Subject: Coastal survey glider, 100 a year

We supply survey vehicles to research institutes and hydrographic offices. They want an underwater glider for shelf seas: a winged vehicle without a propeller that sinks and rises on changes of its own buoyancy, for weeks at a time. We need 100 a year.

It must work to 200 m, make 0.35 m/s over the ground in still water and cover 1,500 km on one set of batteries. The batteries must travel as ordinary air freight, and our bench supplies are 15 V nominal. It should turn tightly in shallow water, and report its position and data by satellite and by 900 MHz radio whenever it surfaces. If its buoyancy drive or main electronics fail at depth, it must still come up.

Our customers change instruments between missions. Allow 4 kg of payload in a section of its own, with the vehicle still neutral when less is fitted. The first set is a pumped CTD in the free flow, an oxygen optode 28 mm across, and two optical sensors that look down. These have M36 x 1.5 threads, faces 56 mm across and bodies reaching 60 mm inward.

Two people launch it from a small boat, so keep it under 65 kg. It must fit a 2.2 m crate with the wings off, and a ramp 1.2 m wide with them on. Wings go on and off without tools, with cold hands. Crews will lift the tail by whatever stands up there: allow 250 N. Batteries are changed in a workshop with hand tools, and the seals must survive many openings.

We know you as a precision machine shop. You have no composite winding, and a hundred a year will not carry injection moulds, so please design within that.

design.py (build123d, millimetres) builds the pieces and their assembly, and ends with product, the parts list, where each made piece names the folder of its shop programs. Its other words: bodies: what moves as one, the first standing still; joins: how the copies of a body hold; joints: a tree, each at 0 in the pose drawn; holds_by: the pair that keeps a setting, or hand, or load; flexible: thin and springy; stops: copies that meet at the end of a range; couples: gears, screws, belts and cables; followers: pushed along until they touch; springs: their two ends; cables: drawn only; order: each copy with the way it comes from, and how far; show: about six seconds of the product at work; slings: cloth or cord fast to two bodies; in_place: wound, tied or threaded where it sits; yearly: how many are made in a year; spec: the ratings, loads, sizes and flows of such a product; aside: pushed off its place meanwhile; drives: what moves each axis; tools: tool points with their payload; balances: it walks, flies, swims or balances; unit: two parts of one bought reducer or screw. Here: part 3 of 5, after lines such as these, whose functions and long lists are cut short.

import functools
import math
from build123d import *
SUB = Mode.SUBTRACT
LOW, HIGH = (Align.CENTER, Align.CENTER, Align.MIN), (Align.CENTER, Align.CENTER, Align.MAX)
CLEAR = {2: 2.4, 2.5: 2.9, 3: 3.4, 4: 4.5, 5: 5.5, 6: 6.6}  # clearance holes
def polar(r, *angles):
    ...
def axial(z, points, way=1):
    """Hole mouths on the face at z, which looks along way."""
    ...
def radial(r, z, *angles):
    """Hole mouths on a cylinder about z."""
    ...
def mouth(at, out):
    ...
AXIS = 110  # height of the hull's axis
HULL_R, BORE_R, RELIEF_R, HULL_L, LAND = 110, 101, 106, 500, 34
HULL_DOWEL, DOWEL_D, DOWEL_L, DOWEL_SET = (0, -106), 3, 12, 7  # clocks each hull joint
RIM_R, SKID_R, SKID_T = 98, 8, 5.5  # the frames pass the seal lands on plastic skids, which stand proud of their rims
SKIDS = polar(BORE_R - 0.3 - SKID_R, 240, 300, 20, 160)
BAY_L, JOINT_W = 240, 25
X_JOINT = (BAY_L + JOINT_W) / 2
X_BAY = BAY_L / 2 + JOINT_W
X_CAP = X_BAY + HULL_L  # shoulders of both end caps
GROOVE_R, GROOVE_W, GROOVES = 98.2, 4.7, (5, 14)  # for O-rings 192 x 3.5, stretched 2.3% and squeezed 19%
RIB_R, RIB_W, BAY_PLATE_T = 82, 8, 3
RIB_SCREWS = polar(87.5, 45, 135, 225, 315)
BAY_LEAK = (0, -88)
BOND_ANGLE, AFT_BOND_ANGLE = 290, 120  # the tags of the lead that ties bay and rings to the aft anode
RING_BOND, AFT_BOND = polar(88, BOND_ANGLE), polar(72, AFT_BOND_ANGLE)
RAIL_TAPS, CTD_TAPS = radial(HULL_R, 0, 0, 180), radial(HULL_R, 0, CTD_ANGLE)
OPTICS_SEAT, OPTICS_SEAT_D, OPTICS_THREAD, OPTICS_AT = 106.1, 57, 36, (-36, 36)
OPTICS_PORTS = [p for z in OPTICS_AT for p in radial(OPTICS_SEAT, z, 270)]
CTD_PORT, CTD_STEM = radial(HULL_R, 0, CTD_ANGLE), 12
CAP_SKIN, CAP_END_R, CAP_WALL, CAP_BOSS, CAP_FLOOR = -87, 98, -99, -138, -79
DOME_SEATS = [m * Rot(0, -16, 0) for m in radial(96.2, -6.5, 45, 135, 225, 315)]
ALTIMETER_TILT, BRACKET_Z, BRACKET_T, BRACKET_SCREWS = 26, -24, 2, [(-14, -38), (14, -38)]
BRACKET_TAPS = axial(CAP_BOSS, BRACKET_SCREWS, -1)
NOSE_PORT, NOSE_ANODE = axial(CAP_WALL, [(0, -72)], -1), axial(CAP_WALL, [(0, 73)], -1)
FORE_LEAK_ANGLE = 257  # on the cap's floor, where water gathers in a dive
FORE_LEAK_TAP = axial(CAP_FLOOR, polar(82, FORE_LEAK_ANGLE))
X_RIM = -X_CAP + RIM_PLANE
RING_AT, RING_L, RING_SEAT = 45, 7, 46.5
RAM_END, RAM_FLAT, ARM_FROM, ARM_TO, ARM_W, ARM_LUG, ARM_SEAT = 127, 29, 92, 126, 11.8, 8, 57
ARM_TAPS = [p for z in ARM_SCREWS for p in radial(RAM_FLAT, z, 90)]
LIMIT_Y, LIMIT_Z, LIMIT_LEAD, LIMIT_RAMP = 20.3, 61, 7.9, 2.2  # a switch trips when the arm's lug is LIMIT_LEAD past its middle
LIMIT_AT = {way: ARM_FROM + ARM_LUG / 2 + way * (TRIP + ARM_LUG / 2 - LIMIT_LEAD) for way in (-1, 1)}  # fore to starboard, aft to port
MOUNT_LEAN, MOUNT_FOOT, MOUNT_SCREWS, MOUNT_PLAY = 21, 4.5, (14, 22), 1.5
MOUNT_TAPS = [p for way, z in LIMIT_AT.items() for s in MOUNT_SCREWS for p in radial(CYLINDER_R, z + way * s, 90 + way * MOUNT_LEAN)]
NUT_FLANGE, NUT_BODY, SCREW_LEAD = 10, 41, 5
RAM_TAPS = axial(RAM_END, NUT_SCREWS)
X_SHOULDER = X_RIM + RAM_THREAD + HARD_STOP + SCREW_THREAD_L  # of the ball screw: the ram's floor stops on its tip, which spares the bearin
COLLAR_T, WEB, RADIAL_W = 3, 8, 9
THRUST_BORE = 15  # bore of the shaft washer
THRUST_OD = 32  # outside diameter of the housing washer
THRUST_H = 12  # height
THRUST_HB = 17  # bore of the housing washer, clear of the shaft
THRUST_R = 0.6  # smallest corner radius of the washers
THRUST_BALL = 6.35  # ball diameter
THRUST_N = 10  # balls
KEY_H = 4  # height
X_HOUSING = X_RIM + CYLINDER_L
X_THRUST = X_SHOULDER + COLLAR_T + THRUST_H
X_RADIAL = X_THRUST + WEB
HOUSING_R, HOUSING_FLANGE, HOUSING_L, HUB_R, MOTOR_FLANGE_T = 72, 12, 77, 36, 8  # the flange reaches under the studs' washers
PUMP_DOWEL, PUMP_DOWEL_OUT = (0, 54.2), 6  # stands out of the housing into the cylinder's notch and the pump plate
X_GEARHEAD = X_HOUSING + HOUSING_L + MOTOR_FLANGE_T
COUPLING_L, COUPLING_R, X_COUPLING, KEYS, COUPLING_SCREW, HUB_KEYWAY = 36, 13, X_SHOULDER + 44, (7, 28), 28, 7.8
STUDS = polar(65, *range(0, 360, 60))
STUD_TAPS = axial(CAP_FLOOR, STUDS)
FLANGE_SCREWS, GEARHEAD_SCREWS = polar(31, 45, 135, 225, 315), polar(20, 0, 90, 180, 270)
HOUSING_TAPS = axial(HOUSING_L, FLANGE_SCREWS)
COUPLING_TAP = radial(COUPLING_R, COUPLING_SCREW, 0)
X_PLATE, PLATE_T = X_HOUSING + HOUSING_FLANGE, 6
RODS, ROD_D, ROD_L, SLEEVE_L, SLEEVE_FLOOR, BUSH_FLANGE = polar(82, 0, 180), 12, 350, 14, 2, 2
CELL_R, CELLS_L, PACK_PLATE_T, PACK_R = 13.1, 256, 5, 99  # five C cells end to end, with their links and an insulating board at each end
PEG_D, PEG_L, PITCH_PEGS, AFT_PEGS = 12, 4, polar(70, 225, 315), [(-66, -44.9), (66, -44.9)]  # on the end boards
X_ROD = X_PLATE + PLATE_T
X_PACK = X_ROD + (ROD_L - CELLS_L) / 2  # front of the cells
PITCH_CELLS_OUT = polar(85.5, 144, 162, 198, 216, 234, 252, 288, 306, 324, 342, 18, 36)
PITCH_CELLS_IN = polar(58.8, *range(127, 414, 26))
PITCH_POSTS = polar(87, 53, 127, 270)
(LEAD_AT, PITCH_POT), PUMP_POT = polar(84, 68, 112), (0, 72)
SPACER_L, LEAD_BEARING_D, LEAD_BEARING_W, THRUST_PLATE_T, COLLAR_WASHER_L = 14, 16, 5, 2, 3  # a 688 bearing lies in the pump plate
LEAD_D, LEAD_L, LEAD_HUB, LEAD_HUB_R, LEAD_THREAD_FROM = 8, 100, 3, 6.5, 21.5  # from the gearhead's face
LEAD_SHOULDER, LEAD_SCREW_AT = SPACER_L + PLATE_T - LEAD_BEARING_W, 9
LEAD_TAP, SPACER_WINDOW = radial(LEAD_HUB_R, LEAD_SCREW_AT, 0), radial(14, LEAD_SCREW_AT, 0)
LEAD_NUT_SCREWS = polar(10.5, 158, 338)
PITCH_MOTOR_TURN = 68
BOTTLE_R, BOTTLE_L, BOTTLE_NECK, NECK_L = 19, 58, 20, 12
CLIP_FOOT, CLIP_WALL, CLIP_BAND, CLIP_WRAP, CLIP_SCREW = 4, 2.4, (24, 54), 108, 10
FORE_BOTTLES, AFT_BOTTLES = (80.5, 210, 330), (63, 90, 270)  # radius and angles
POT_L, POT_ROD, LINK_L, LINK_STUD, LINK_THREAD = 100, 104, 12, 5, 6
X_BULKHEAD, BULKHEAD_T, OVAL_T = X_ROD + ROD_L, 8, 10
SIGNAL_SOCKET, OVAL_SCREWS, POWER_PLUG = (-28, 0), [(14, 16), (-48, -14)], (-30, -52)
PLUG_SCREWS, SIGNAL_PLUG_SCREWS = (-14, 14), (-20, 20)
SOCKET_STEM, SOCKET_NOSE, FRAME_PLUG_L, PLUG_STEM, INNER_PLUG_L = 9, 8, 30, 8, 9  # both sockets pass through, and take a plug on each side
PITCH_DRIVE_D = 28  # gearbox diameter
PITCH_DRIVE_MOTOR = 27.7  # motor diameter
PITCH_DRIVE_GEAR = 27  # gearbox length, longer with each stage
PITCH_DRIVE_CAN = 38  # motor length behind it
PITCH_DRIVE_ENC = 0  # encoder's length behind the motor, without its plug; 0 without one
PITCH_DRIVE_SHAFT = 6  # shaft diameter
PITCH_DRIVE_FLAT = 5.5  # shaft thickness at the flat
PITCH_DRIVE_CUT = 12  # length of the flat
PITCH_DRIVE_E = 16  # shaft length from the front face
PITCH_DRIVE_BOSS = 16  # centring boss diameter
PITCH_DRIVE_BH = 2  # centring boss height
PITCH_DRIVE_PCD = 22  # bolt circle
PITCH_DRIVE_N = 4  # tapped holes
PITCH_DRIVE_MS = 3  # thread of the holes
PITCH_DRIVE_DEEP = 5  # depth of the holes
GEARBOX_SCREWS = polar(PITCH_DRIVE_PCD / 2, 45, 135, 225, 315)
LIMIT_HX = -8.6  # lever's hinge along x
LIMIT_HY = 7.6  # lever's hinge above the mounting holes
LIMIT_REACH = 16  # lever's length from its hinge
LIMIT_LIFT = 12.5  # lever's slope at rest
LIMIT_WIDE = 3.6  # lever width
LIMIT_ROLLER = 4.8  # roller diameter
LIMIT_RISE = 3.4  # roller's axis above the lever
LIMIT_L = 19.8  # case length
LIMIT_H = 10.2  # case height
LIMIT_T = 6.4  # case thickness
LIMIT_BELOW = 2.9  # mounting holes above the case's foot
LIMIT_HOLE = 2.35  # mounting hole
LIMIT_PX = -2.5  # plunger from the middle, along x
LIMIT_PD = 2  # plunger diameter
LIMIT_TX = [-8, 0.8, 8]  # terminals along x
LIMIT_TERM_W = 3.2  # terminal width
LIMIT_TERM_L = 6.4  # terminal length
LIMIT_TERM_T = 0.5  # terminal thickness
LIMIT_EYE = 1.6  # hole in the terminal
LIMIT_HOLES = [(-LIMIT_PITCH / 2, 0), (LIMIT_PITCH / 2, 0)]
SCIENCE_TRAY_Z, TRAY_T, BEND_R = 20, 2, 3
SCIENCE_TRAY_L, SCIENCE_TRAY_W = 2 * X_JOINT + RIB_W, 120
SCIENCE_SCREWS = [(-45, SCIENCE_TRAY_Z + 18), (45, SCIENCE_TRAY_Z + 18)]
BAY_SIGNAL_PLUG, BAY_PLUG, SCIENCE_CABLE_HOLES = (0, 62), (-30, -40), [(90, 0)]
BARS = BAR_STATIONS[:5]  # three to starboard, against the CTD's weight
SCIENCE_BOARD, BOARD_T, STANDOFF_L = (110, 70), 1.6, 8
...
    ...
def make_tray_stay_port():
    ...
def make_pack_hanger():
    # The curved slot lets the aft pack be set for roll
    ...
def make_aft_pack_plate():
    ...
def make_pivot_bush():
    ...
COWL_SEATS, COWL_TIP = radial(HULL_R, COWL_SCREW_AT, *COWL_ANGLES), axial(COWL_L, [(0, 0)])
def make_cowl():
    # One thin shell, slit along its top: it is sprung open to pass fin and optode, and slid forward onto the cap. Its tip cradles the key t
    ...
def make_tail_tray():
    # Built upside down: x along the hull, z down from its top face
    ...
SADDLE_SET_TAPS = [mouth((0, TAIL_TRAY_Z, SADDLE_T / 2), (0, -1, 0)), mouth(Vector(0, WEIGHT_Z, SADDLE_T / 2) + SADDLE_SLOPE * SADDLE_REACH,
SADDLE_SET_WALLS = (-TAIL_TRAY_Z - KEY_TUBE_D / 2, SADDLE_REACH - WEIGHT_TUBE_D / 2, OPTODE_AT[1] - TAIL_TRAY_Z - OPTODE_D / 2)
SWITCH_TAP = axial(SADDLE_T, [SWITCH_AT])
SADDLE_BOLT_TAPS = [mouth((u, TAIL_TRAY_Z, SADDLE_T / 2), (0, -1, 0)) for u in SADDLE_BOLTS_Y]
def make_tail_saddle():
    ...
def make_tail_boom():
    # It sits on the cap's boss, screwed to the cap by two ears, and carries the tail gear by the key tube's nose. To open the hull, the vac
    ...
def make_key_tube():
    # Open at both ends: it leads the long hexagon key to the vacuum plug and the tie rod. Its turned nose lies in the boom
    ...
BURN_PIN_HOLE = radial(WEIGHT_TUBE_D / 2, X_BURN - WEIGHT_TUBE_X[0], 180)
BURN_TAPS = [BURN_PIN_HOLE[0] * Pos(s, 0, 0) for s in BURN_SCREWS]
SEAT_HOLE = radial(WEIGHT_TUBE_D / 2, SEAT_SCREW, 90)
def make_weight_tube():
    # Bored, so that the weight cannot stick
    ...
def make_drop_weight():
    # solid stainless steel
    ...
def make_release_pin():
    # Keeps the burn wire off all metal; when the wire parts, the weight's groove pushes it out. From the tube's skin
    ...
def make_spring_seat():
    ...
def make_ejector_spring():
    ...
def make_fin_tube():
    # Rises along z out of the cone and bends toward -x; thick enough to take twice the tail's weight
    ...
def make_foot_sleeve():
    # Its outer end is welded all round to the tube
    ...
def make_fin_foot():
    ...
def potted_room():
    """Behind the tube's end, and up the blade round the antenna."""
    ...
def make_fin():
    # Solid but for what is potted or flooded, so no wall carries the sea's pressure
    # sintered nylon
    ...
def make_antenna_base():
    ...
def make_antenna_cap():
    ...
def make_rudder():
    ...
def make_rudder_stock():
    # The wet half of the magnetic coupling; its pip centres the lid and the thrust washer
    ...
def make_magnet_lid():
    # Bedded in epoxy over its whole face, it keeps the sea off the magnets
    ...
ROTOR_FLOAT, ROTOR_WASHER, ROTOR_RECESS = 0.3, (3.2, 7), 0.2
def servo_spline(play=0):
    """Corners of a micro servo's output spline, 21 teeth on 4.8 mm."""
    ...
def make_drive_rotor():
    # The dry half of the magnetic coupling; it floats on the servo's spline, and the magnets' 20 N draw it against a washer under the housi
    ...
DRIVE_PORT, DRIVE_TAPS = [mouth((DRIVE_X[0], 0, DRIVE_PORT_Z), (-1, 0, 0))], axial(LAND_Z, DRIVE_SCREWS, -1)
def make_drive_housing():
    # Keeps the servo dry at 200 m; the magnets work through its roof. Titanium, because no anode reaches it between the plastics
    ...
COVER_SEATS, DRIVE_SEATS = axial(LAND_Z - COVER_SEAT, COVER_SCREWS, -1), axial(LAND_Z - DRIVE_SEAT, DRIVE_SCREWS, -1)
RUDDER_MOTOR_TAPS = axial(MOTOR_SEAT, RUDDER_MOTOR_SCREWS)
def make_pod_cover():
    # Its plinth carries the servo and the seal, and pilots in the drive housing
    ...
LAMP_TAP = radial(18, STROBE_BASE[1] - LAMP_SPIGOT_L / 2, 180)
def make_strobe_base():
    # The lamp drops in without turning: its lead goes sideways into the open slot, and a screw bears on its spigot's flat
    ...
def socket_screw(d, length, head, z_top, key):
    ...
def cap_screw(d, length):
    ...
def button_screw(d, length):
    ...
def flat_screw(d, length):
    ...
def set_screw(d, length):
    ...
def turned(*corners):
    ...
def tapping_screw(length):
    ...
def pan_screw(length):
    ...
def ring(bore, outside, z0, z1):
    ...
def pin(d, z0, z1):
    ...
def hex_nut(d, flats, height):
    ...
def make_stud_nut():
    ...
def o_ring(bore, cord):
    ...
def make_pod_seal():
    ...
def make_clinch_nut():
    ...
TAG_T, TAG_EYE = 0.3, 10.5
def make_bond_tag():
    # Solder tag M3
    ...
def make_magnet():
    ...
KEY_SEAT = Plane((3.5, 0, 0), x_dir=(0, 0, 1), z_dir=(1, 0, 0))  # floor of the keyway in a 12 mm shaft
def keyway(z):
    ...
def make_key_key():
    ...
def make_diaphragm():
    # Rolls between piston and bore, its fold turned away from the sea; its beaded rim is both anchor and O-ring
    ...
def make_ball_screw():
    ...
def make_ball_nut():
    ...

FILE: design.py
def thrust_helper(bore, outside):
    with BuildPart() as washer:
        Cylinder(outside / 2, (THRUST_H - 0.55 * THRUST_BALL) / 2, align=(Align.CENTER, Align.CENTER, Align.MIN))
        Cylinder(bore / 2, THRUST_H, mode=Mode.SUBTRACT)
        fillet(washer.edges().filter_by(GeomType.CIRCLE).group_by(Axis.Z)[0], THRUST_R)
        with Locations((0, 0, THRUST_H / 2 + 0.02 * THRUST_BALL - 0.02)):
            Torus((THRUST_BORE + THRUST_OD) / 4, 0.52 * THRUST_BALL, mode=Mode.SUBTRACT)  # the groove that the balls run in
    return washer.part


def make_thrust_housing_washer():
    return thrust_helper(THRUST_HB, THRUST_OD)


def make_thrust_balls():
    with BuildPart() as balls:
        Cylinder((THRUST_BORE + THRUST_OD) / 4 + 0.58 * THRUST_BALL, 0.35 * THRUST_BALL)  # the cage
        Cylinder((THRUST_BORE + THRUST_OD) / 4 - 0.58 * THRUST_BALL, THRUST_H, mode=Mode.SUBTRACT)
        with PolarLocations((THRUST_BORE + THRUST_OD) / 4, THRUST_N):
            Sphere(THRUST_BALL / 2)
    return Pos(0, 0, THRUST_H / 2) * balls.part


def make_thrust_shaft_washer():
    return Location((0, 0, THRUST_H), (180, 0, 0)) * thrust_helper(THRUST_BORE, THRUST_OD - 0.2)


def make_lock_nut():
    with BuildPart() as nut:
        revolve(half_section((7.5, 0), (10.2, 0), (12.5, 1.3), (12.5, 5), (7.5, 5)), Axis.Z)
        with PolarLocations(12.5, 4):
            Box(4, 4, 12, mode=SUB)
    return nut.part


GEARHEAD_L, PUMP_MOTOR_L, BRAKE_L = 78, 71, 35


def make_pump_gearhead():
    with BuildPart() as gearhead:
        revolve(half_section((6.1, -4), (16, -4), (16, 0), (26, 0), (26, GEARHEAD_L), (0, GEARHEAD_L), (0, 10), (6.1, 10)), Axis.Z)
        bored(axial(0, GEARHEAD_SCREWS, -1), 5, 11)
    return gearhead.part


def make_pump_shaft():
    with BuildPart() as shaft:
        revolve(half_section((0, -29), (5.5, -29), (6, -28.5), (6, 10), (0, 10)), Axis.Z)
        extrude(keyway(X_COUPLING + KEYS[1] - X_GEARHEAD), amount=KEY_H, mode=SUB)
    return shaft.part


def can(d, length):
    return turned((0, 0), (d / 2, 0), (d / 2, length - 1), (d / 2 - 1, length), (0, length))


def make_pitch_drive_gearbox():
    with BuildPart() as box:
        with Locations((0, 0, -PITCH_DRIVE_GEAR / 2)):
            Cylinder(PITCH_DRIVE_D / 2, PITCH_DRIVE_GEAR)
        chamfer(box.edges(), 0.4)
        with BuildSketch(Plane.XY.offset(-PITCH_DRIVE_DEEP - 1), Plane.XY.offset(2 - PITCH_DRIVE_GEAR)):
            Circle(PITCH_DRIVE_D / 2)
            Circle(PITCH_DRIVE_D / 2 - 0.4, mode=Mode.SUBTRACT)
        extrude(amount=0.5, mode=Mode.SUBTRACT)  # joints of front cover, ring gear and motor flange
        with Locations((0, 0, PITCH_DRIVE_BH / 2)):
            Cylinder(PITCH_DRIVE_BOSS / 2, PITCH_DRIVE_BH)
        with PolarLocations(PITCH_DRIVE_PCD / 2, PITCH_DRIVE_N, 45):
            Cylinder(PITCH_DRIVE_MS / 2, 2 * PITCH_DRIVE_DEEP, mode=Mode.SUBTRACT)
        Cylinder(PITCH_DRIVE_SHAFT / 2 + 0.1, 2 * PITCH_DRIVE_DEEP, mode=Mode.SUBTRACT)
    return box.part


def make_pitch_drive_motor():
    end = -PITCH_DRIVE_GEAR - PITCH_DRIVE_CAN
    with BuildPart() as motor:
        with Locations((0, 0, end + PITCH_DRIVE_CAN / 2)):
            Cylinder(PITCH_DRIVE_MOTOR / 2, PITCH_DRIVE_CAN)
        fillet(motor.edges().group_by(Axis.Z)[0], PITCH_DRIVE_MOTOR * 0.03)
        with Locations((0, 0, end + PITCH_DRIVE_CAN * 0.45)):
            Cylinder(PITCH_DRIVE_MOTOR / 2 + 0.08, PITCH_DRIVE_CAN * 0.6)  # flux ring rolled round the can
        if PITCH_DRIVE_ENC:
            with Locations((0, 0, end - PITCH_DRIVE_ENC / 2)):
                Cylinder(PITCH_DRIVE_MOTOR * 0.45, PITCH_DRIVE_ENC)  # encoder under its cap
            with Locations((0, -PITCH_DRIVE_MOTOR * 0.2, end - PITCH_DRIVE_ENC - 2)):
                Box(15, 5, 5)  # six-way plug
            with Locations((0, -PITCH_DRIVE_MOTOR * 0.2, end - PITCH_DRIVE_ENC - 3)):
                Box(13, 3.6, 4, mode=Mode.SUBTRACT)
        else:
            with Locations((0, 0, end - 1)):
                Cylinder(PITCH_DRIVE_MOTOR * 0.16, 2)  # rear bearing
            with Locations((PITCH_DRIVE_MOTOR * 0.33, 0, end - 2.5), (-PITCH_DRIVE_MOTOR * 0.33, 0, end - 2.5)):
                Box(0.5, PITCH_DRIVE_MOTOR * 0.09, 7)  # terminals
    return motor.part


def make_pitch_drive_shaft():
    with BuildPart() as shaft:
        with Locations((0, 0, (PITCH_DRIVE_E - PITCH_DRIVE_DEEP) / 2)):
            Cylinder(PITCH_DRIVE_SHAFT / 2, PITCH_DRIVE_E + PITCH_DRIVE_DEEP)
        chamfer(shaft.edges().group_by(Axis.Z)[-1], 0.4)
        with Locations((PITCH_DRIVE_FLAT, 0, PITCH_DRIVE_E - PITCH_DRIVE_CUT / 2)):
            Box(PITCH_DRIVE_SHAFT, PITCH_DRIVE_SHAFT, PITCH_DRIVE_CUT, mode=Mode.SUBTRACT)  # the flat
    return shaft.part


def make_limit_case():
    top = LIMIT_H - LIMIT_BELOW
    with BuildPart() as case:
        with Locations((0, top - LIMIT_H / 2, LIMIT_T / 2)):
            Box(LIMIT_L, LIMIT_H, LIMIT_T)
        chamfer(case.edges().filter_by(Axis.Z), 0.4)
        bored(axial(LIMIT_T, LIMIT_HOLES), LIMIT_HOLE, LIMIT_T)
        with Locations((LIMIT_PX, top - 1.4, LIMIT_T / 2)):
            Box(LIMIT_PD + 0.9, 2.8, LIMIT_PD + 0.1, mode=SUB)  # the plunger's guide
        with Locations((LIMIT_HX, LIMIT_HY, LIMIT_T / 2)):
            Cylinder(0.65, LIMIT_WIDE + 0.2, mode=SUB)  # groove for the lever's hinge
    return case.part


def make_limit_lever():
    under = (LIMIT_PX - LIMIT_HX) * math.tan(math.radians(LIMIT_LIFT)) + LIMIT_HY  # the lever's height over the plunger
    foot = LIMIT_H - LIMIT_BELOW - 1
    with BuildPart() as lever:
        with Locations(Location((LIMIT_HX, LIMIT_HY, LIMIT_T / 2), (0, 0, LIMIT_LIFT))):
            Cylinder(0.6, LIMIT_WIDE)  # rolled end, the hinge
            with Locations((LIMIT_REACH / 2, 0, 0)):
                Box(LIMIT_REACH, 0.3, LIMIT_WIDE)
            with Locations(*[(LIMIT_REACH, LIMIT_RISE / 2 + 0.3, way * (LIMIT_WIDE / 2 - 0.15)) for way in (1, -1)]):
                Box(2, LIMIT_RISE + 0.9, 0.3)  # ears
            with Locations((LIMIT_REACH, LIMIT_RISE, 0)):
                Cylinder(LIMIT_ROLLER / 2, LIMIT_WIDE - 0.6)
                Cylinder(0.6, LIMIT_WIDE + 0.4)
        with Locations(Location((LIMIT_PX, (under - 0.1 + foot) / 2, LIMIT_T / 2), (90, 0, 0))):
            Cylinder(LIMIT_PD / 2, under - 0.1 - foot)  # the plunger, which follows the lever
    return lever.part

def make_limit_terminals():
    with BuildPart() as tabs:
        with Locations(*[(x, -LIMIT_BELOW - LIMIT_TERM_L / 2, LIMIT_T / 2) for x in LIMIT_TX]):
            Box(LIMIT_TERM_T, LIMIT_TERM_L, LIMIT_TERM_W)
        with Locations(*[Location((x, 2.2 - LIMIT_BELOW - LIMIT_TERM_L, LIMIT_T / 2), (0, 90, 0)) for x in LIMIT_TX]):
            Cylinder(LIMIT_EYE / 2, 2, mode=SUB)
    return tabs.part


def make_rudder_motor():
    # From the output's axis and the underside of the ears
    with BuildPart() as servo:
        with Locations((SERVO_MID, 0, -SERVO_DOWN)):
            Box(*SERVO_CASE, align=LOW)
        fillet(servo.edges().filter_by(Axis.Z), 0.6)
        with BuildSketch():
            with Locations((SERVO_MID, 0)):
                RectangleRounded(32.3, SERVO_CASE[1], 1)
            holes(shifted(RUDDER_MOTOR_SCREWS, (-HINGE, 0)), 2.1)
        extrude(amount=2.5)
        with BuildSketch(Plane.XY.offset(SERVO_TOP)):
            Circle(5.8)
            with Locations((-6.6, 0)):
                Circle(2.8)
        extrude(amount=-4)
        bored(axial(SERVO_TOP, [(0, 0)]), SPLINE_D + 0.4, 2)
    return servo.part


def make_rudder_shaft():
    with BuildPart() as output:
        with Locations((0, 0, SERVO_TOP)):
            Cylinder(SPLINE_D / 2 + 0.1, 2, align=HIGH)
        with BuildSketch(Plane.XY.offset(SERVO_TOP)):
            Polygon(*servo_spline(), align=None)
        extrude(amount=SPLINE_L)
        bored(axial(SERVO_TOP + SPLINE_L, [(0, 0)]), 2, 4)
    return output.part


def make_floating_joint():
    # Lets a potentiometer's rod stand 0.5 mm off its line
    return turned((0, -LINK_STUD), (2, -LINK_STUD), (2, 0), (5, 0), (5, LINK_L - 3), (3.5, LINK_L), (2, LINK_L), (2, LINK_L - LINK_THREAD - 1), (0, LINK_L - LINK_THREAD - 1))


def make_pot_body():
    return turned((2.05, 0), (6, 0), (6, POT_L), (0, POT_L), (0, POT_L - 3), (2.05, POT_L - 3))


def cell_block(centres, web, gaps, pegs):
    """Shrink-wrapped sticks of C cells, which hang in the plates by their pegs."""
    with BuildPart() as block:
        with BuildSketch():
            Polygon(*web, align=None)
            with Locations(*centres):
                Circle(CELL_R)
            for points, d in gaps:
                holes(points, d)
        extrude(amount=CELLS_L)
        with Locations(*axial(0, pegs, -1), *axial(CELLS_L, pegs)):
            Cone(PEG_D / 2, PEG_D / 2 - 0.3, PEG_L, align=LOW)
    return block.part


def make_pitch_cells():
    return cell_block(PITCH_CELLS_OUT + PITCH_CELLS_IN, PITCH_CELLS_OUT + PITCH_CELLS_IN[::-1], [(RODS, 20), (PITCH_POSTS, 12)], PITCH_PEGS)


def make_aft_cells():
    return cell_block(AFT_CELLS, [AFT_CELLS[k] for k in (0, 4, 17, 21, 10, 3, 2, 8, 6, 1)], [], AFT_PEGS)


def make_bottle():
    r, neck = BOTTLE_R, BOTTLE_NECK / 2
    return turned((0, 0), (r - 2, 0), (r, 2), (r, BOTTLE_L - 2), (r - 2, BOTTLE_L), (neck, BOTTLE_L), (neck, BOTTLE_L + NECK_L), (0, BOTTLE_L + NECK_L))


def make_bottle_cap():
    return turned((BOTTLE_NECK / 2, 0), (13.5, 0), (13.5, 12), (0, 12), (0, 10.5), (BOTTLE_NECK / 2, 10.5))


def port_fitting(body_d, body_l):
    """A hexagon on an M10 x 1 stem, with its own face seal."""
    with BuildPart() as fitting:
        revolve(half_section((0, -22), (5, -22), (5, 6), (body_d / 2, 6), (body_d / 2, body_l - 2), (body_d / 2 - 2, body_l), (0, body_l)), Axis.Z)
        with BuildSketch():
            RegularPolygon(7, 6, major_radius=False)
        extrude(amount=6)
    return fitting.part


def make_air_fitting():
    # A square body on an M10 x 1 stem, with its own face seal
    with BuildPart() as fitting:
        revolve(half_section((0, -22), (5, -22), (5, 0), (3, 0), (3, 18), (1, 20), (0, 20)), Axis.Z)
        with BuildSketch():
            RectangleRounded(12, 12, 1.5)
        extrude(amount=12)
    return fitting.part


def make_anode():
    return turned((0, -7), (3, -7), (3, 0), (10, 0), (10, 21), (9, 22), (0, 22))


def make_signal_socket():
    nose = -SOCKET_STEM - SOCKET_NOSE
    return turned((0, nose), (8, nose), (8, -SOCKET_STEM), (10, -SOCKET_STEM), (10, 0), (12, 0), (12, 18), (10, 18), (10, 36), (6, 44), (0, 44))


def make_frame_plug():
    # Its coupling ring screws onto the signal socket's nose
    return turned((8, 0), (9.5, 0), (9.5, 14), (8.5, 15), (8.5, FRAME_PLUG_L - 5), (5, FRAME_PLUG_L), (0, FRAME_PLUG_L), (0, SOCKET_NOSE), (8, SOCKET_NOSE))


FIN_PLUG_L = 30


def make_fin_plug():
    # Small enough to come out through the fin tube's socket, where it is unplugged
    bore = FIN_TUBE_D / 2 - FIN_TUBE_WALL - 0.05
    return turned((0, -10), (bore, -10), (bore, 0), (9, 0), (9, FIN_PLUG_L - 6), (5, FIN_PLUG_L), (0, FIN_PLUG_L))


def make_harness_plug():
    # A latching plug in its panel socket
    with BuildPart() as plug:
        with BuildSketch():
            RectangleRounded(36, 14, 3)
            holes(beside((0, 0), PLUG_SCREWS), CLEAR[3])
        extrude(amount=3)
        Box(18, 12, 15, align=LOW)
        with Locations((0, 7, 6)):
            Box(5, 2, 8, align=LOW)
        Cylinder(7, PLUG_STEM, align=HIGH)
    return plug.part


def make_signal_plug():
    # A latching plug in its panel socket
    with BuildPart() as plug:
        with BuildSketch():
            RectangleRounded(50, 14, 3)
            holes(beside((0, 0), SIGNAL_PLUG_SCREWS), CLEAR[3])
        extrude(amount=3)
        Box(30, 10, 15, align=LOW)
        Box(28, 8, PLUG_STEM, align=HIGH)
    return plug.part


def grommet(hole, bore, outside):
    """For a 2 mm panel that lies below z = 0."""
    with BuildPart() as rubber:
        with Locations((0, 0, 1.1), (0, 0, -3.1)):
            Cylinder(outside / 2, 2.2)
        fillet(rubber.edges().filter_by(GeomType.CIRCLE), 0.88)
        Cylinder(hole / 2, 2, align=HIGH)
        Hole(bore / 2)
    return rubber.part


PROBE_T = 5


def make_leak_probe():
    with BuildPart() as probe:
        Box(12, 20, PROBE_T, align=LOW)
        Hole(CLEAR[3] / 2)
    return probe.part


def module(name):
    """A cased unit with two M3 holes in its foot."""
    x, y, length, width, height = MODULES[name]
    with BuildPart() as case:
        Box(length, width, height, align=LOW)
        fillet(case.edges().filter_by(Axis.X).group_by(Axis.Z)[-1], width / 2.2 if height > 20 else 2)
        bored(axial(0, shifted(module_screws(name), (-x, -y)), -1), 3, 6)
    return case.part


def make_altimeter():
    with BuildPart() as transducer:
        add(can(42, 28))
        bored(axial(0, ALTIMETER_SCREWS, -1), 4, 8)
    return transducer.part


def make_optical_sensor():
    return turned((0, -60), (16, -60), (16, -10), (OPTICS_THREAD / 2, -10), (OPTICS_THREAD / 2, 0), (28, 0), (28, 3), (27, 4), (0, 4))


CTD_RISE, CTD_SEAL, CTD_X = 26, -5, (-102, -58, 70, 112)


def make_ctd_body():
    # x along the hull, z out from its skin
    with BuildPart() as ctd:
        with Locations((0, 0, -1)):
            Box(2 * X_JOINT + 18, 16, 7, align=LOW)
        with Locations((0, 0, -HULL_R)):
            Cylinder(HULL_R, 3 * X_BAY, rotation=(0, 90, 0), mode=SUB)
        with Locations((sum(CTD_X[1:3]) / 2, 0, CTD_RISE)):
            Cylinder(15, CTD_X[2] - CTD_X[1], rotation=(0, 90, 0))
            Box(CTD_X[2] - CTD_X[1] - 20, 12, CTD_RISE - 2, align=HIGH)
        with Locations((0, 0, 3)):
            Cylinder(CTD_STEM / 2 - 0.05, 25, align=HIGH)
        add(ring(CTD_STEM - 2.4, CTD_STEM + 1, CTD_SEAL - 1.05, CTD_SEAL + 1.05), mode=SUB)
        bored(axial(6, [(-X_JOINT, 0), (X_JOINT, 0)]), CLEAR[5], 8)
    return ctd.part


def make_ctd_intake():
    with BuildPart() as intake:
        length = CTD_X[1] - CTD_X[0]
        revolve(half_section((0, 0), (17, 0), (17, length - 10), (7, length, -10), (3, length), (3, 10), (0, 10)), Axis.Z)
        bored(radial(17, 20, 0, 90, 180, 270), 6, 16)
    return intake.part


FOIL_SCREWS, FOIL_SCREW = [p for z in (8, 19) for p in radial(OPTODE_D / 2, z, 128, 198)], (3.5, 1.2)  # they hold the frame of the optode's foil


def make_foil_screw():
    with BuildPart() as head:
        Cylinder(FOIL_SCREW[0] / 2, FOIL_SCREW[1], align=HIGH)
        Box(FOIL_SCREW[0], 0.5, 0.5, align=HIGH, mode=SUB)
    return head.part


def make_optode_head():
    with BuildPart() as head:
        add(can(OPTODE_D, OPTODE_X[2] - OPTODE_X[1]))
        bored(FOIL_SCREWS, *FOIL_SCREW)
    return head.part


def make_burn_release():
    # Its wire, the only bare metal on the live lead, spans the release pin's head in the open sea; its cathode lies beside it
    with BuildPart() as block:
        with Locations((0, 0, -2)):
            Box(26, 14, BURN_BLOCK_T + 2, align=LOW)
        fillet(block.edges().filter_by(Axis.Z), 3)
        with Locations((0, 0, -WEIGHT_TUBE_D / 2)):
            Cylinder(WEIGHT_TUBE_D / 2, 40, rotation=(0, 90, 0), mode=SUB)
        bored(axial(BURN_BLOCK_T, [(0, 0)]), RELEASE_PIN_D + 0.3, 9)
        with Locations(*axial(BURN_BLOCK_T, [(0, -5.6), (0, 5.6)])):
            Cylinder(1.1, 1.2, align=LOW)
        with Locations((0, 0, BURN_BLOCK_T)):
            Box(0.6, 11.2, 0.6, align=LOW)
        bored(axial(BURN_BLOCK_T, beside((0, 0), BURN_SCREWS)), CLEAR[3], 9)
    return block.part


def make_bladder():
    with BuildPart() as bladder:
        top = TAIL_TRAY_Z - TAIL_TRAY_T
        with Locations((BLADDER_X[0], 0, -top)):
            Cone(*BLADDER_R, BLADDER_X[1] - BLADDER_X[0], rotation=(0, 90, 0), align=LOW)
        split(bisect_by=Plane.XY, keep=Keep.BOTTOM)
        fillet(bladder.edges(), 8)
        with Locations((BLADDER_X[0], 0, AIR_PORT[1] - top)):
            Cylinder(3, 16, rotation=(0, 90, 0))
        bored(axial(0, BLADDER_SCREWS), 4, 7)
    return bladder.part


def make_potting_dam():
    # From the tube potting's floor
    with BuildPart() as dam:
        with BuildSketch():
            Circle(FIN_TUBE_D / 2 - FIN_TUBE_WALL + DAM_SQUEEZE)
            for y, z, d in FIN_LEADS.values():
                holes([(y, z)], d)
        extrude(amount=-DAM_L)
    return dam.part


def make_tube_potting():
    # The hull's barrier. Within it every lead is stripped to solid conductors, so that no water runs along one
    with BuildPart() as potting:
        Cylinder(FIN_TUBE_D / 2 - FIN_TUBE_WALL - 0.03, POTTING_L, align=LOW)
    return potting.part


def make_potting():
    # Beds the antennas; its head also backs the tube's potting on the tube's end
    with BuildPart() as potting:
        add(potted_room())
        with Locations(mouth((SOCKET, 0, 0), (-1, 0, 0))):
            Cylinder(FIN_TUBE_D / 2 - FIN_TUBE_WALL - 0.03, TUBE_KEY[0], align=LOW)
        with Locations((ANTENNA_X, 0, ANTENNA_FOOT)):
            Box(*RADIO_ANTENNA, align=LOW, mode=SUB)
    return potting.part


def make_strobe_lamp():
    with BuildPart() as lamp:
        r = LAMP_SPIGOT / 2 - 0.05
        revolve(half_section((0, -LAMP_SPIGOT_L), (r - 0.5, -LAMP_SPIGOT_L), (r, 0.5 - LAMP_SPIGOT_L), (r, 0), (17, 0), (17, 5), (7, 5), (7, 16), (0, 16)), Axis.Z)
        with Locations((-LAMP_FLAT, 0, -LAMP_SPIGOT_L / 2)):
            Box(2, LAMP_SPIGOT, 6, align=(Align.MAX, Align.CENTER, Align.CENTER), mode=SUB)
    return lamp.part


def make_strobe_dome():
    return turned((17, 0), (20, 0), (20, 12), (0, 32, -20), (0, 29), (17, 12, 17))


def slab(length, width, height):
    with BuildPart() as block:
        Box(length, width, height, align=LOW)
    return block.part


# ---- Places

HULL = Pos(0, 0, AXIS)
FLIP = Rot(180, 0, 0)


def station(x, across=(0, 0), way=1):
    """A piece's z along the hull, aft or forward, and its y up."""
    return HULL * Plane((x, *across), x_dir=(0, way, 0), z_dir=(way, 0, 0)).location


def above(place, mouths, height=0):
    """Screws over the holes of a piece, with height of work under their heads."""
    return [place * m * Pos(0, 0, height) for m in mouths]


FRONT, AFT, RIM = station(-X_CAP), station(X_CAP), station(X_RIM)
KEYED = Rot(0, 0, 90)  # keys and set screws face up
BRACKET = station(-X_CAP + CAP_BOSS, way=-1)
PUMP_PLATE, BULKHEAD, AFT_PLATE = station(X_PLATE), station(X_BULKHEAD), station(X_AFT_PLATE)
OVAL = station(X_BULKHEAD + BULKHEAD_T)
X_PACK_FRONT, X_PACK_REAR = X_PACK - PACK_PLATE_T, X_PACK + CELLS_L + PACK_PLATE_T
PITCH_PLATES = [station(X_PACK_FRONT), station(X_PACK_REAR, way=-1)]
PITCH_MOTOR = station(X_PLATE - SPACER_L, LEAD_AT) * Rot(0, 0, PITCH_MOTOR_TURN)
LEAD_BEARING = PITCH_MOTOR * Pos(0, 0, LEAD_SHOULDER)
LEAD_NUT = station(X_PACK_FRONT, LEAD_AT)
X_PUMP_POT, X_PITCH_POT = X_RIM + ARM_FROM + ARM_LUG + LINK_L + 40, X_ROD
LINKS = [station(X_RIM + ARM_FROM + ARM_LUG, PUMP_POT), station(X_PACK_FRONT, PITCH_POT, -1)]
LIMITS = [HULL * Pos(X_RIM + x, -way * LIMIT_Y, LIMIT_Z) * Rot(0, 0, 180 * (way < 0)) for way, x in LIMIT_AT.items()]
CLIPS = [station(x, polar(r, a)[0], -1) * Rot(0, 0, 180 - a) for x, (r, *angles) in ((X_PLATE, FORE_BOTTLES), (X_AFT_PLATE, AFT_BOTTLES)) for a in angles]
BOTTLES = [clip * Pos(0, 0, CLIP_FOOT) for clip in CLIPS]
JOINTS = [station(-X_JOINT), station(X_JOINT)]
BAY_PLATES = [station(way * SCIENCE_TRAY_L / 2, way=way) for way in (-1, 1)]
SCIENCE_TRAY, TRAY = HULL * Pos(0, 0, SCIENCE_TRAY_Z), HULL * Pos(0, 0, TRAY_Z)
PLUGS = [station(X_BULKHEAD + BULKHEAD_T, POWER_PLUG), *above(BAY_PLATES[0], axial(BAY_PLATE_T, [BAY_PLUG])), *above(BAY_PLATES[1], axial(BAY_PLATE_T, [BAY_PLUG]))]
SIGNAL_PLUGS = above(BAY_PLATES[1], axial(BAY_PLATE_T, [BAY_SIGNAL_PLUG]))
DOWELS = above(FRONT, FRONT_DOWEL) + above(JOINTS[0], RING_DOWELS) + above(JOINTS[1], RING_DOWELS) + above(AFT, AFT_DOWEL)
SIDES = [HULL, HULL * FLIP]  # starboard, port
STAYS = [HULL * Pos(0, way * (TRAY_W / 2 + STAY_T), 0) * Rot(way * 90, 0, 0) for way in (1, -1)]
CTD = station(0) * CTD_PORT[0]
HANGERS = [station(x, way=way) for x, way in zip(X_HANGERS, HANGER_WAYS)]
AFT_PACK_PLATES = [station(x, way=way) for x, way in zip(X_HANGERS, (1, -1))]
FRAME_SKIDS = above(PUMP_PLATE, axial(PLATE_T, SKIDS)) + above(BULKHEAD, axial(BULKHEAD_T, SKIDS))
HANGER_SKIDS = [p for hanger in HANGERS for p in above(hanger, axial(HANGER_T, SKIDS[:2]))]
LEAK_PROBES = [FRONT * FORE_LEAK_TAP[0] * Rot(0, 0, FORE_LEAK_ANGLE), station(X_AFT_PLATE, AFT_LEAK, -1) * Rot(0, 0, 180 - AFT_LEAK_ANGLE), JOINTS[0] * Pos(*BAY_LEAK, RIB_W / 2) * KEYED]
BONDS = [*(joint * axial(way * RIB_W / 2, RING_BOND, way)[0] * Rot(0, 0, way * (BOND_ANGLE + 90)) for joint, way in zip(JOINTS, (1, -1))), station(0) * BAY_BOND[0],
         AFT_PLATE * axial(0, AFT_BOND, -1)[0] * Rot(0, 0, 180 - AFT_BOND_ANGLE)]
FOOT = AFT * FOOT_SEAT.location
TUBE_POTTING = station(X_FIN + SOCKET - TUBE_KEY[0] - POTTING_L, (0, FIN_Z))
FIN = HULL * Pos(X_FIN, 0, FIN_Z)
STOCK, SERVO = FIN * Pos(HINGE, 0, STOCK_Z), FIN * Pos(HINGE, 0, MOTOR_SEAT)
ROTOR = SERVO * Pos(0, 0, SERVO_TOP + ROTOR_FLOAT)
STROBE = HULL * Pos(X_STROBE, 0, FIN_Z)
SADDLE, WEIGHT_TUBE = station(X_SADDLE), station(WEIGHT_TUBE_X[0], (0, WEIGHT_Z))
TAIL_TRAY = HULL * Pos(0, 0, TAIL_TRAY_Z) * FLIP
SEALS = [station(x + way * (g + GROOVE_W / 2)) for x, way in ((-X_CAP, 1), (-X_BAY, -1), (-BAY_L / 2, 1), (BAY_L / 2, -1), (X_BAY, 1), (X_CAP, -1)) for g in GROOVES]
STANDOFFS = above(SCIENCE_TRAY, axial(0, board_holes(SCIENCE_BOARD))) + above(TRAY, axial(0, board_holes(MAIN_BOARD, (X_MAIN_BOARD, 0))))
ON_TRAY = {name: TRAY * Pos(x, y, TRAY_T) for name, (x, y, *_) in MODULES.items()}


def each(places, piece):
    return [place * piece for place in places]


if __name__ == "__main__":
    assembly = Compound(children=[
        *each([FRONT, station(X_BAY)], make_hull_tube()),  # Hull tube
        station(0) * make_bay_tube(),  # Bay tube
        *each(JOINTS, make_joint_ring()),  # Joint ring
        *each(SEALS, o_ring(2 * GROOVE_R, 3.46)),  # Hull seal
        *each([p * Pos(0, 0, -DOWEL_SET) for p in DOWELS], pin(DOWEL_D, 0, DOWEL_L)),  # Hull dowel
        FRONT * make_front_cap(),  # Front cap
        AFT * make_aft_cap(),  # Aft cap
        station(X_TIE) * make_tie_rod(),  # Tie rod
        station(X_CAP + TIE_SEAT) * make_tie_nut(),  # Tie nut
        station(X_CAP + BOSS_END) * Pos(0, 0, -PLUG_RECESS / 2) * o_ring(16, 1.5),  # Plug seal
        station(X_CAP + BOSS_END) * socket_screw(PLUG_THREAD, 12, [(8, 0), (11, 0), (11, 4.5)], 4.5, 8),  # Vacuum plug
        # Nose
        station(-X_CAP + CAP_SKIN) * make_nose_dome(),  # Nose dome
        *each(above(station(-X_CAP + CAP_SKIN), DOME_SEATS), flat_screw(4, 10)),  # Dome screw
        BRACKET * make_altimeter_bracket(),  # Altimeter bracket
        *each(above(FRONT, BRACKET_TAPS, BRACKET_T), cap_screw(4, 8)),  # Bracket screw
        BRACKET * ALTIMETER_SEAT * Pos(0, 0, -BRACKET_T) * FLIP * make_altimeter(),  # Altimeter
        *each(above(BRACKET * ALTIMETER_SEAT, axial(0, ALTIMETER_SCREWS)), button_screw(4, 8)),  # Altimeter screw
        *each(above(FRONT, NOSE_ANODE) + above(AFT, axial(AFT_FACE, [ANODE_AT])), make_anode()),  # Anode
        *each(above(FRONT, NOSE_PORT) + above(AFT, axial(AFT_FACE, WET_PORTS)) + above(FIN, DRIVE_PORT), port_fitting(12, 24)),  # Wet connector
        # Buoyancy pump
        RIM * make_diaphragm(),  # Diaphragm
        RIM * make_retainer(),  # Retainer
        RIM * make_piston(),  # Piston
        station(X_RIM + RING_AT) * make_guide_ring(),  # Guide ring
        RIM * make_ram(),  # Ram
        station(X_RIM + RAM_END) * make_ball_nut(),  # Ball nut
        *each(above(RIM, RAM_TAPS, NUT_FLANGE), cap_screw(6, 20)),  # Nut screw
        station(X_SHOULDER) * KEYED * make_ball_screw(),  # Ball screw
        RIM * make_pump_cylinder(),  # Pump cylinder
        *each(LIMITS, make_limit_mount()),  # Limit mount
        *each(above(RIM, MOUNT_TAPS, MOUNT_FOOT), button_screw(3, 8)),  # Mount screw
        *each(LIMITS, make_limit_case()),  # Limit switch
        *each(LIMITS, make_limit_lever()),  # Limit lever
        *each(LIMITS, make_limit_terminals()),  # Limit terminals
        *each([p for limit in LIMITS for p in above(limit, axial(LIMIT_T, LIMIT_HOLES))], tapping_screw(13)),  # Limit screw
        HULL * Pos(X_RIM, 0, 0) * Rot(90, 0, 0) * make_guide_arm(),  # Guide arm
        *each(above(RIM, ARM_TAPS, ARM_SEAT - RAM_FLAT), cap_screw(4, 35)),  # Arm screw
        station(X_SHOULDER) * make_thrust_collar(),  # Thrust collar
        station(X_THRUST, way=-1) * make_thrust_shaft_washer(),  # Thrust shaft washer
        station(X_THRUST, way=-1) * make_thrust_balls(),  # Thrust balls
        station(X_THRUST, way=-1) * make_thrust_housing_washer(),  # Thrust housing washer
        station(X_HOUSING) * make_bearing_housing(),  # Bearing housing
        station(X_HOUSING - PUMP_DOWEL_OUT, PUMP_DOWEL) * pin(4, 0, HOUSING_FLANGE + 2 * PUMP_DOWEL_OUT),  # Pump dowel
        station(X_RADIAL) * ring(15, 20.4, 0, RADIAL_W),  # Bearing inner ring
        station(X_RADIAL) * ring(20.5, 32, 0, RADIAL_W),  # Bearing outer ring
        station(X_RADIAL + RADIAL_W) * make_lock_nut(),  # Lock nut
        *each([station(X_COUPLING + s) * KEYED * KEY_SEAT.location for s in (KEYS[0] + 1, KEYS[1])], make_key_key()),  # Key
        station(X_COUPLING) * KEYED * make_coupling(),  # Coupling
        station(X_COUPLING) * KEYED * COUPLING_TAP[0] * Pos(0, 0, -0.5) * set_screw(4, 5),  # Coupling screw
        station(X_GEARHEAD - MOTOR_FLANGE_T) * make_motor_flange(),  # Motor flange
        *each(above(station(X_HOUSING), HOUSING_TAPS, MOTOR_FLANGE_T), cap_screw(4, 16)),  # Flange screw
        station(X_GEARHEAD) * make_pump_gearhead(),  # Pump gearhead
        *each(above(station(X_GEARHEAD), axial(0, GEARHEAD_SCREWS, -1), MOTOR_FLANGE_T + 3), cap_screw(5, 20)),  # Gearhead screw
        station(X_GEARHEAD) * KEYED * make_pump_shaft(),  # Pump shaft
        station(X_GEARHEAD + GEARHEAD_L) * can(40, PUMP_MOTOR_L),  # Pump motor
        station(X_GEARHEAD + GEARHEAD_L + PUMP_MOTOR_L) * can(45, BRAKE_L),  # Pump brake
        *each(above(FRONT, STUD_TAPS, 200), pin(6, -210, 0)),  # Pump stud
        *each(above(PUMP_PLATE, axial(PLATE_T, STUDS)), ring(6.4, 12, 0, 1.6)),  # Stud washer
        *each(above(PUMP_PLATE, axial(PLATE_T, STUDS), 1.6), make_stud_nut()),  # Stud nut
        # Fore frame and pitch drive
        PUMP_PLATE * make_pump_plate(),  # Pump plate
        *each(FRAME_SKIDS + HANGER_SKIDS, make_skid()),  # Skid
        *each([p * Pos(0, 0, SKID_T) for p in FRAME_SKIDS], button_screw(3, 10)),  # Skid screw
        *each([station(X_PUMP_POT, PUMP_POT), station(X_PITCH_POT, PITCH_POT, -1)], make_pot_body()),  # Potentiometer
        *each(LINKS, make_floating_joint()),  # Floating joint
        *each([p * Pos(0, 0, LINK_L - LINK_THREAD) for p in LINKS], pin(4, 0, POT_ROD)),  # Potentiometer rod
        *each([station(X_ROD, PUMP_POT), station(X_PLATE, PITCH_POT, -1)], hex_nut(12, 18, 6)),  # Potentiometer nut
        *each([p * Pos(0, 0, LINK_L) for p in LINKS], hex_nut(4, 7, 2.2)),  # Rod lock nut
        *each(CLIPS, make_bottle_clip()),  # Bottle clip
        *each([p for clip in CLIPS for p in above(clip, axial(CLIP_FOOT, polar(CLIP_SCREW, 90, 270)))], flat_screw(4, 10)),  # Clip screw
        *each(BOTTLES[:2], make_bottle()),  # Fore ballast bottle
        *each(BOTTLES[2:], make_bottle()),  # Aft ballast bottle
        *each([p * Pos(0, 0, BOTTLE_L + NECK_L - 10.5) for p in BOTTLES], make_bottle_cap()),  # Bottle cap
        *each(LEAK_PROBES, make_leak_probe()),  # Leak probe
        *each([p * Pos(0, 0, PROBE_T) for p in LEAK_PROBES], button_screw(3, 8)),  # Probe screw
        *each([station(X_ROD + SLEEVE_FLOOR, p) for p in RODS], make_guide_rod()),  # Guide rod
        *each(above(PUMP_PLATE, axial(0, RODS, -1)) + above(BULKHEAD, axial(BULKHEAD_T, RODS)), cap_screw(6, 20)),  # Rod screw
        *each([station(x, p, way) for x, way in ((X_ROD, 1), (X_BULKHEAD, -1)) for p in RODS], make_stop_sleeve()),  # Stop sleeve
        PITCH_MOTOR * make_pitch_drive_gearbox(),  # Pitch gearhead
        PITCH_MOTOR * make_pitch_drive_motor(),  # Pitch motor
        PITCH_MOTOR * make_pitch_drive_shaft(),  # Pitch shaft
        PITCH_MOTOR * make_pitch_spacer(),  # Pitch spacer

        *each(above(LEAD_BEARING, axial(LEAD_BEARING_W + THRUST_PLATE_T, GEARBOX_SCREWS)), cap_screw(3, 25)),  # Pitch motor screw
        LEAD_BEARING * ring(LEAD_D, 10.6, 0, LEAD_BEARING_W),  # Lead bearing inner ring
        LEAD_BEARING * ring(10.7, LEAD_BEARING_D, 0, LEAD_BEARING_W),  # Lead bearing outer ring
        LEAD_BEARING * Pos(0, 0, LEAD_BEARING_W) * ring(LEAD_D + 0.1, 10, 0, COLLAR_WASHER_L),  # Collar washer
        LEAD_BEARING * Pos(0, 0, LEAD_BEARING_W + COLLAR_WASHER_L) * hex_nut(LEAD_D, 13, 4),  # Lead lock nut
        LEAD_BEARING * Pos(0, 0, LEAD_BEARING_W) * make_thrust_plate(),  # Thrust plate
        PITCH_MOTOR * make_lead_screw(),  # Lead screw
        PITCH_MOTOR * LEAD_TAP[0] * set_screw(3, 4),  # Hub screw
        LEAD_NUT * make_lead_nut(),  # Lead nut
        *each(above(LEAD_NUT, axial(-LEAD_NUT_FLANGE, LEAD_NUT_SCREWS, -1)), cap_screw(3, 8)),  # Lead nut screw
        *each(PITCH_PLATES, make_pitch_pack_plate()),  # Pitch pack plate
        *each([p for plate in PITCH_PLATES for p in above(plate, axial(0, RODS))], make_pack_bush()),  # Pack bush
        station(X_PACK) * make_pitch_cells(),  # Pitch battery
        *each([station(X_PACK, p) for p in PITCH_POSTS] + [station(X_AFT_PACK, p) for p in AFT_POSTS], make_pack_post()),  # Pack post
        *each([p for plate in PITCH_PLATES for p in above(plate, axial(0, PITCH_POSTS, -1))] + [p for plate in AFT_PACK_PLATES for p in above(plate, axial(0, AFT_POSTS, -1))], flat_screw(4, 12)),  # Post screw
        BULKHEAD * make_bulkhead(),  # Bulkhead
        OVAL * make_oval_plate(),  # Oval plate
        *each(above(OVAL, axial(OVAL_T, OVAL_SCREWS)), cap_screw(5, 16)),  # Oval plate screw
        OVAL * Pos(*SIGNAL_SOCKET, OVAL_T) * make_signal_socket(),  # Signal socket
        OVAL * Pos(*SIGNAL_SOCKET, OVAL_T - SOCKET_STEM) * FLIP * make_frame_plug(),  # Frame plug
        *each(PLUGS, make_harness_plug()),  # Harness plug
        *each([p * Pos(0, 0, -PLUG_STEM) * FLIP for p in PLUGS], can(14, INNER_PLUG_L)),  # Inner plug
        *each(SIGNAL_PLUGS, make_signal_plug()),  # Signal plug
        *each([p for plugs, screws in ((PLUGS, PLUG_SCREWS), (SIGNAL_PLUGS, SIGNAL_PLUG_SCREWS)) for plug in plugs for p in above(plug, axial(3, beside((0, 0), screws)))], button_screw(3, 6)),  # Plug screw
        # Science bay
        *each(BONDS, make_bond_tag()),  # Bond tag
        *each([p * Pos(0, 0, TAG_T) for p in BONDS], button_screw(3, 6)),  # Bond screw
        *each(BAY_PLATES, make_bay_plate()),  # Bay plate
        *each([p for plate in BAY_PLATES for p in above(plate, axial(BAY_PLATE_T, RIB_SCREWS + SCIENCE_SCREWS))], button_screw(4, 8)),  # Bay plate screw
        *each([station(-SCIENCE_TRAY_L / 2, p) for p in BARS], make_weight_bar()),  # Weight bar
        *each([station(way * (SCIENCE_TRAY_L / 2 + BAY_PLATE_T), p, way) for way in (-1, 1) for p in BARS], button_screw(6, 12)),  # Bar screw
        SCIENCE_TRAY * make_science_tray(),  # Science tray
        *each(above(SCIENCE_TRAY, axial(TRAY_T, SCIENCE_CABLE_HOLES)) + above(TRAY, axial(TRAY_T, [TRAY_FRONT_HOLE])), grommet(*SMALL_GROMMET)),  # Small grommet
        TRAY * Pos(*TRAY_REAR_HOLE, TRAY_T) * grommet(*LARGE_GROMMET),  # Large grommet
        *each([p for plate in BAY_PLATES for p in above(plate, axial(-TRAY_T, SCIENCE_SCREWS, -1))] + above(TRAY, axial(-HANGER_T, HANGER_BOLTS, -1)) + above(TRAY, STAY_NUTS) + above(AFT_PLATE, axial(-STAY_T, TRAY_SCREWS, -1)), make_clinch_nut()),  # Clinch nut
        *each(STANDOFFS, ring(3, STANDOFF_HOLE, 0, STANDOFF_L)),  # Standoff
        SCIENCE_TRAY * Pos(0, 0, STANDOFF_L) * make_science_board(),  # Science board
        *each([p * Pos(0, 0, STANDOFF_L + BOARD_T) for p in STANDOFFS], button_screw(3, 6)),  # Board screw
        *each(above(station(0), OPTICS_PORTS), make_optical_sensor()),  # Optical sensor
        CTD * make_ctd_body(),  # CTD body
        CTD * Pos(0, 0, CTD_SEAL) * o_ring(9.5, 1.5),  # CTD seal
        CTD * Pos(CTD_X[1], 0, CTD_RISE) * Rot(0, -90, 0) * make_ctd_intake(),  # CTD intake
        CTD * Pos(CTD_X[2], 0, CTD_RISE) * Rot(0, 90, 0) * can(28, CTD_X[3] - CTD_X[2]),  # CTD pump
        *each([p for joint in JOINTS for p in above(joint, CTD_TAPS, 6)], cap_screw(5, 16)),  # CTD screw
        # Wings
        *each(SIDES, make_wing_rail()),  # Wing rail
        *each([p for side in SIDES for p in above(side, RAIL_HOLES)], cap_screw(5, 20)),  # Rail screw
        *each([p * FLIP for side in SIDES for p in above(side, RAIL_PINS)], pin(4, 0, RAIL_H)),  # Hook pin
        *each([side * Pos(0, 0, -WING_T / 2) for side in SIDES], make_wing()),  # Wing
        *each(SIDES, make_wing_latch()),  # Wing latch
        *each([side * mouth((X_LATCH_SPRING, LATCH_FLOOR, 0), (0, 1, 0)) for side in SIDES], ring(LATCH_SPRING_D - 2 * LATCH_WIRE, LATCH_SPRING_D, 0, LATCH_FITTED)),  # Latch spring
        # Aft frame
        AFT_PLATE * make_aft_plate(),  # Aft plate
        *each(above(AFT, AFT_PLATE_TAPS, AFT_PLATE_T), cap_screw(5, 12)),  # Aft plate screw
        TRAY * make_electronics_tray(),  # Electronics tray
        STAYS[0] * make_tray_stay_starboard(),  # Tray stay starboard
        STAYS[1] * make_tray_stay_port(),  # Tray stay port
        *each(above(TRAY, [m * FLIP for m in STAY_NUTS], TRAY_T + STAY_T), button_screw(4, 8)),  # Stay screw
        *each(above(AFT_PLATE, axial(AFT_PLATE_T, TRAY_SCREWS)), button_screw(4, 10)),  # Tray screw
        TRAY * Pos(X_MAIN_BOARD, 0, STANDOFF_L) * make_main_board(),  # Main board
        ON_TRAY["Compass"] * module("Compass"),  # Compass
        ON_TRAY["Backup battery"] * module("Backup battery"),  # Backup battery
        ON_TRAY["Release board"] * module("Release board"),  # Release board
        ON_TRAY["Desiccant"] * module("Desiccant"),  # Desiccant
        ON_TRAY["Satellite modem"] * module("Satellite modem"),  # Satellite modem
        ON_TRAY["Radio modem"] * module("Radio modem"),  # Radio modem
        ON_TRAY["Beacon"] * module("Beacon"),  # Beacon
        ON_TRAY["Antenna switch"] * module("Antenna switch"),  # Antenna switch
        ON_TRAY["Brake resistor"] * module("Brake resistor"),  # Brake resistor
        ON_TRAY["Air pump"] * module("Air pump"),  # Air pump
        ON_TRAY["Air valve"] * module("Air valve"),  # Air valve
        *each([p for name in MODULES for p in above(TRAY, axial(0, module_screws(name), -1))], button_screw(3, 6)),  # Module screw
        *each(HANGERS, make_pack_hanger()),  # Pack hanger
        *each(above(TRAY, axial(TRAY_T, HANGER_BOLTS)), button_screw(4, 8)),  # Hanger screw
        *each([p * Pos(0, 0, SKID_T) for p in HANGER_SKIDS], button_screw(3, 8)),  # Hanger skid screw
        *each([p * Pos(0, 0, HANGER_T) * FLIP for p in HANGERS[:2]], make_pivot_bush()),  # Pivot bush
        *each(AFT_PACK_PLATES, make_aft_pack_plate()),  # Aft pack plate
        station(X_AFT_PACK) * make_aft_cells(),  # Aft battery
        *each([p * Pos(0, -ROLL_CLAMP_R, HANGER_T) for p in HANGERS[:2]], ring(4.3, 9, 0, 0.8)),  # Roll clamp washer
        *each([p * Pos(0, -ROLL_CLAMP_R, HANGER_T + 0.8) for p in HANGERS[:2]], button_screw(4, 8)),  # Roll clamp screw
        # Tail
        SADDLE * SWITCH_TAP[0] * port_fitting(13, 36),  # Power plug
        AFT * Pos(*DEPTH_PORT, AFT_FACE) * port_fitting(12, 12),  # Depth sensor
        AFT * Pos(*AIR_PORT, AFT_FACE) * make_air_fitting(),  # Air fitting
        TAIL_TRAY * make_tail_tray(),  # Tail tray
        *each(above(AFT, axial(AFT_FACE, TAIL_TRAY_SCREWS), TAIL_TRAY_T), cap_screw(5, 10)),  # Tail tray screw
        HULL * Pos(0, 0, TAIL_TRAY_Z - TAIL_TRAY_T) * make_bladder(),  # Air bladder
        *each(above(HULL, axial(TAIL_TRAY_Z, BLADDER_SCREWS)), button_screw(4, 8)),  # Bladder screw
        SADDLE * make_tail_saddle(),  # Tail saddle
        *each(above(SADDLE, SADDLE_BOLT_TAPS, TAIL_TRAY_T), button_screw(5, 12)),  # Saddle screw
        *each([SADDLE * tap * Pos(0, 0, 8 - wall) for tap, wall in zip(SADDLE_SET_TAPS, SADDLE_SET_WALLS)] + [STROBE * FLIP * Pos(0, 0, FIN_TUBE_D / 2 + 8)], set_screw(5, 8)),  # Set screw
        station(X_FACE) * make_tail_boom(),  # Tail boom
        *each(above(AFT, axial(AFT_FACE, BOOM_SCREWS), BOOM_FLANGE), cap_screw(4, 12)),  # Boom screw
        station(KEY_TUBE_X[0]) * make_key_tube(),  # Key tube
        WEIGHT_TUBE * make_weight_tube(),  # Weight tube
        WEIGHT_TUBE * make_spring_seat(),  # Spring seat
        WEIGHT_TUBE * SEAT_HOLE[0] * button_screw(4, 12),  # Seat screw
        WEIGHT_TUBE * Pos(0, 0, SEAT_L) * make_ejector_spring(),  # Ejector spring
        station(X_WEIGHT_END - WEIGHT_L, (0, WEIGHT_Z)) * make_drop_weight(),  # Drop weight
        WEIGHT_TUBE * BURN_PIN_HOLE[0] * make_release_pin(),  # Release pin
        WEIGHT_TUBE * BURN_PIN_HOLE[0] * make_burn_release(),  # Burn wire release
        *each(above(WEIGHT_TUBE, BURN_TAPS, BURN_BLOCK_T), button_screw(3, 8)),  # Release screw
        station(OPTODE_X[1], OPTODE_AT, -1) * can(OPTODE_D, OPTODE_X[1] - OPTODE_X[0]),  # Optode body
        station(OPTODE_X[1], OPTODE_AT) * make_optode_head(),  # Optode head
        *each(above(station(OPTODE_X[1], OPTODE_AT), FOIL_SCREWS), make_foil_screw()),  # Foil screw
        station(X_COWL) * make_cowl(),  # Cowl
        *each(above(station(X_COWL), COWL_SEATS), button_screw(4, 8)),  # Cowl screw
        # Fin
        FOOT * make_fin_tube(),  # Fin tube
        FOOT * Pos(0, 0, -TUBE_SINK) * FLIP * make_fin_plug(),  # Fin plug
        TUBE_POTTING * make_potting_dam(),  # Potting dam
        TUBE_POTTING * make_tube_potting(),  # Tube potting
        FIN * make_potting(),  # Potting
        FOOT * make_foot_sleeve(),  # Foot sleeve
        FOOT * make_fin_foot(),  # Fin foot
        *each([FOOT * Pos(0, 0, -g - FOOT_GROOVE_W / 2) for g in FOOT_GROOVES], o_ring(21, 2)),  # Foot seal
        FOOT * Pos(FOOT_SCREW, 0, FOOT_T) * cap_screw(5, 16),  # Foot screw
        STROBE * make_strobe_base(),  # Strobe base
        *each([station(X_STROBE + s, (0, FIN_Z)) for s in (-15.5, 15.5)], o_ring(18.5, 5)),  # Strobe ring
        STROBE * Pos(0, 0, STROBE_BASE[1]) * make_strobe_lamp(),  # Strobe lamp
        STROBE * Pos(0, 0, STROBE_BASE[1]) * make_strobe_dome(),  # Strobe dome
        STROBE * LAMP_TAP[0] * Pos(0, 0, LAMP_FLAT + 12 - 18) * set_screw(5, 12),  # Lamp screw
        FIN * make_fin(),  # Fin
        FIN * Pos(ANTENNA_X, 0, ANTENNA_FOOT) * slab(*RADIO_ANTENNA),  # Radio antenna
        FIN * Pos(PATCH_X, 0, CAP_Z[1]) * slab(25, 25, 4),  # Patch antenna
        FIN * make_antenna_base(),  # Antenna base
        FIN * make_antenna_cap(),  # Antenna cap
        FIN * Pos(HINGE, 0, 0) * make_rudder(),  # Rudder
        FIN * Pos(HINGE, 0, CAP_Z[1] - 40) * pin(3, 0, 40),  # Rudder pin
        STOCK * make_rudder_stock(),  # Rudder stock
        STOCK * Pos(0, 4, STOCK_PIN) * Rot(90, 0, 0) * pin(STOCK_PIN_D, 0, 8),  # Stock pin
        STOCK * Pos(0, 0, -LID_T) * make_magnet_lid(),  # Magnet lid
        FIN * Pos(HINGE, 0, DRIVE_TOP) * ring(3.2, 7, 0, 0.5),  # Stock washer
        ROTOR * make_drive_rotor(),  # Drive rotor
        *each(above(STOCK, axial(0, MAGNETS)) + above(ROTOR, axial(ROTOR_H - MAGNET_L, MAGNETS)), make_magnet()),  # Magnet
        ROTOR * Pos(0, 0, ROTOR_H - ROTOR_RECESS) * ring(*ROTOR_WASHER, 0, 0.5),  # Rotor washer
        FIN * make_drive_housing(),  # Drive housing
        SERVO * make_rudder_motor(),  # Rudder motor
        SERVO * make_rudder_shaft(),  # Rudder shaft
        *each(above(FIN, RUDDER_MOTOR_TAPS, 2.5), pan_screw(8)),  # Rudder motor screw
        FIN * make_pod_seal(),  # Pod seal
        FIN * make_pod_cover(),  # Pod cover
        *each(above(FIN, DRIVE_SEATS), cap_screw(3, 12)),  # Drive screw
        *each(above(FIN, COVER_SEATS), tapping_screw(13)),  # Cover screw
    ])


# ---- Product

def n(name, *numbers):
    return [f"{name}-{k}" for k in numbers or (1,)]


def span(name, first, last):
    return n(name, *range(first, last + 1))
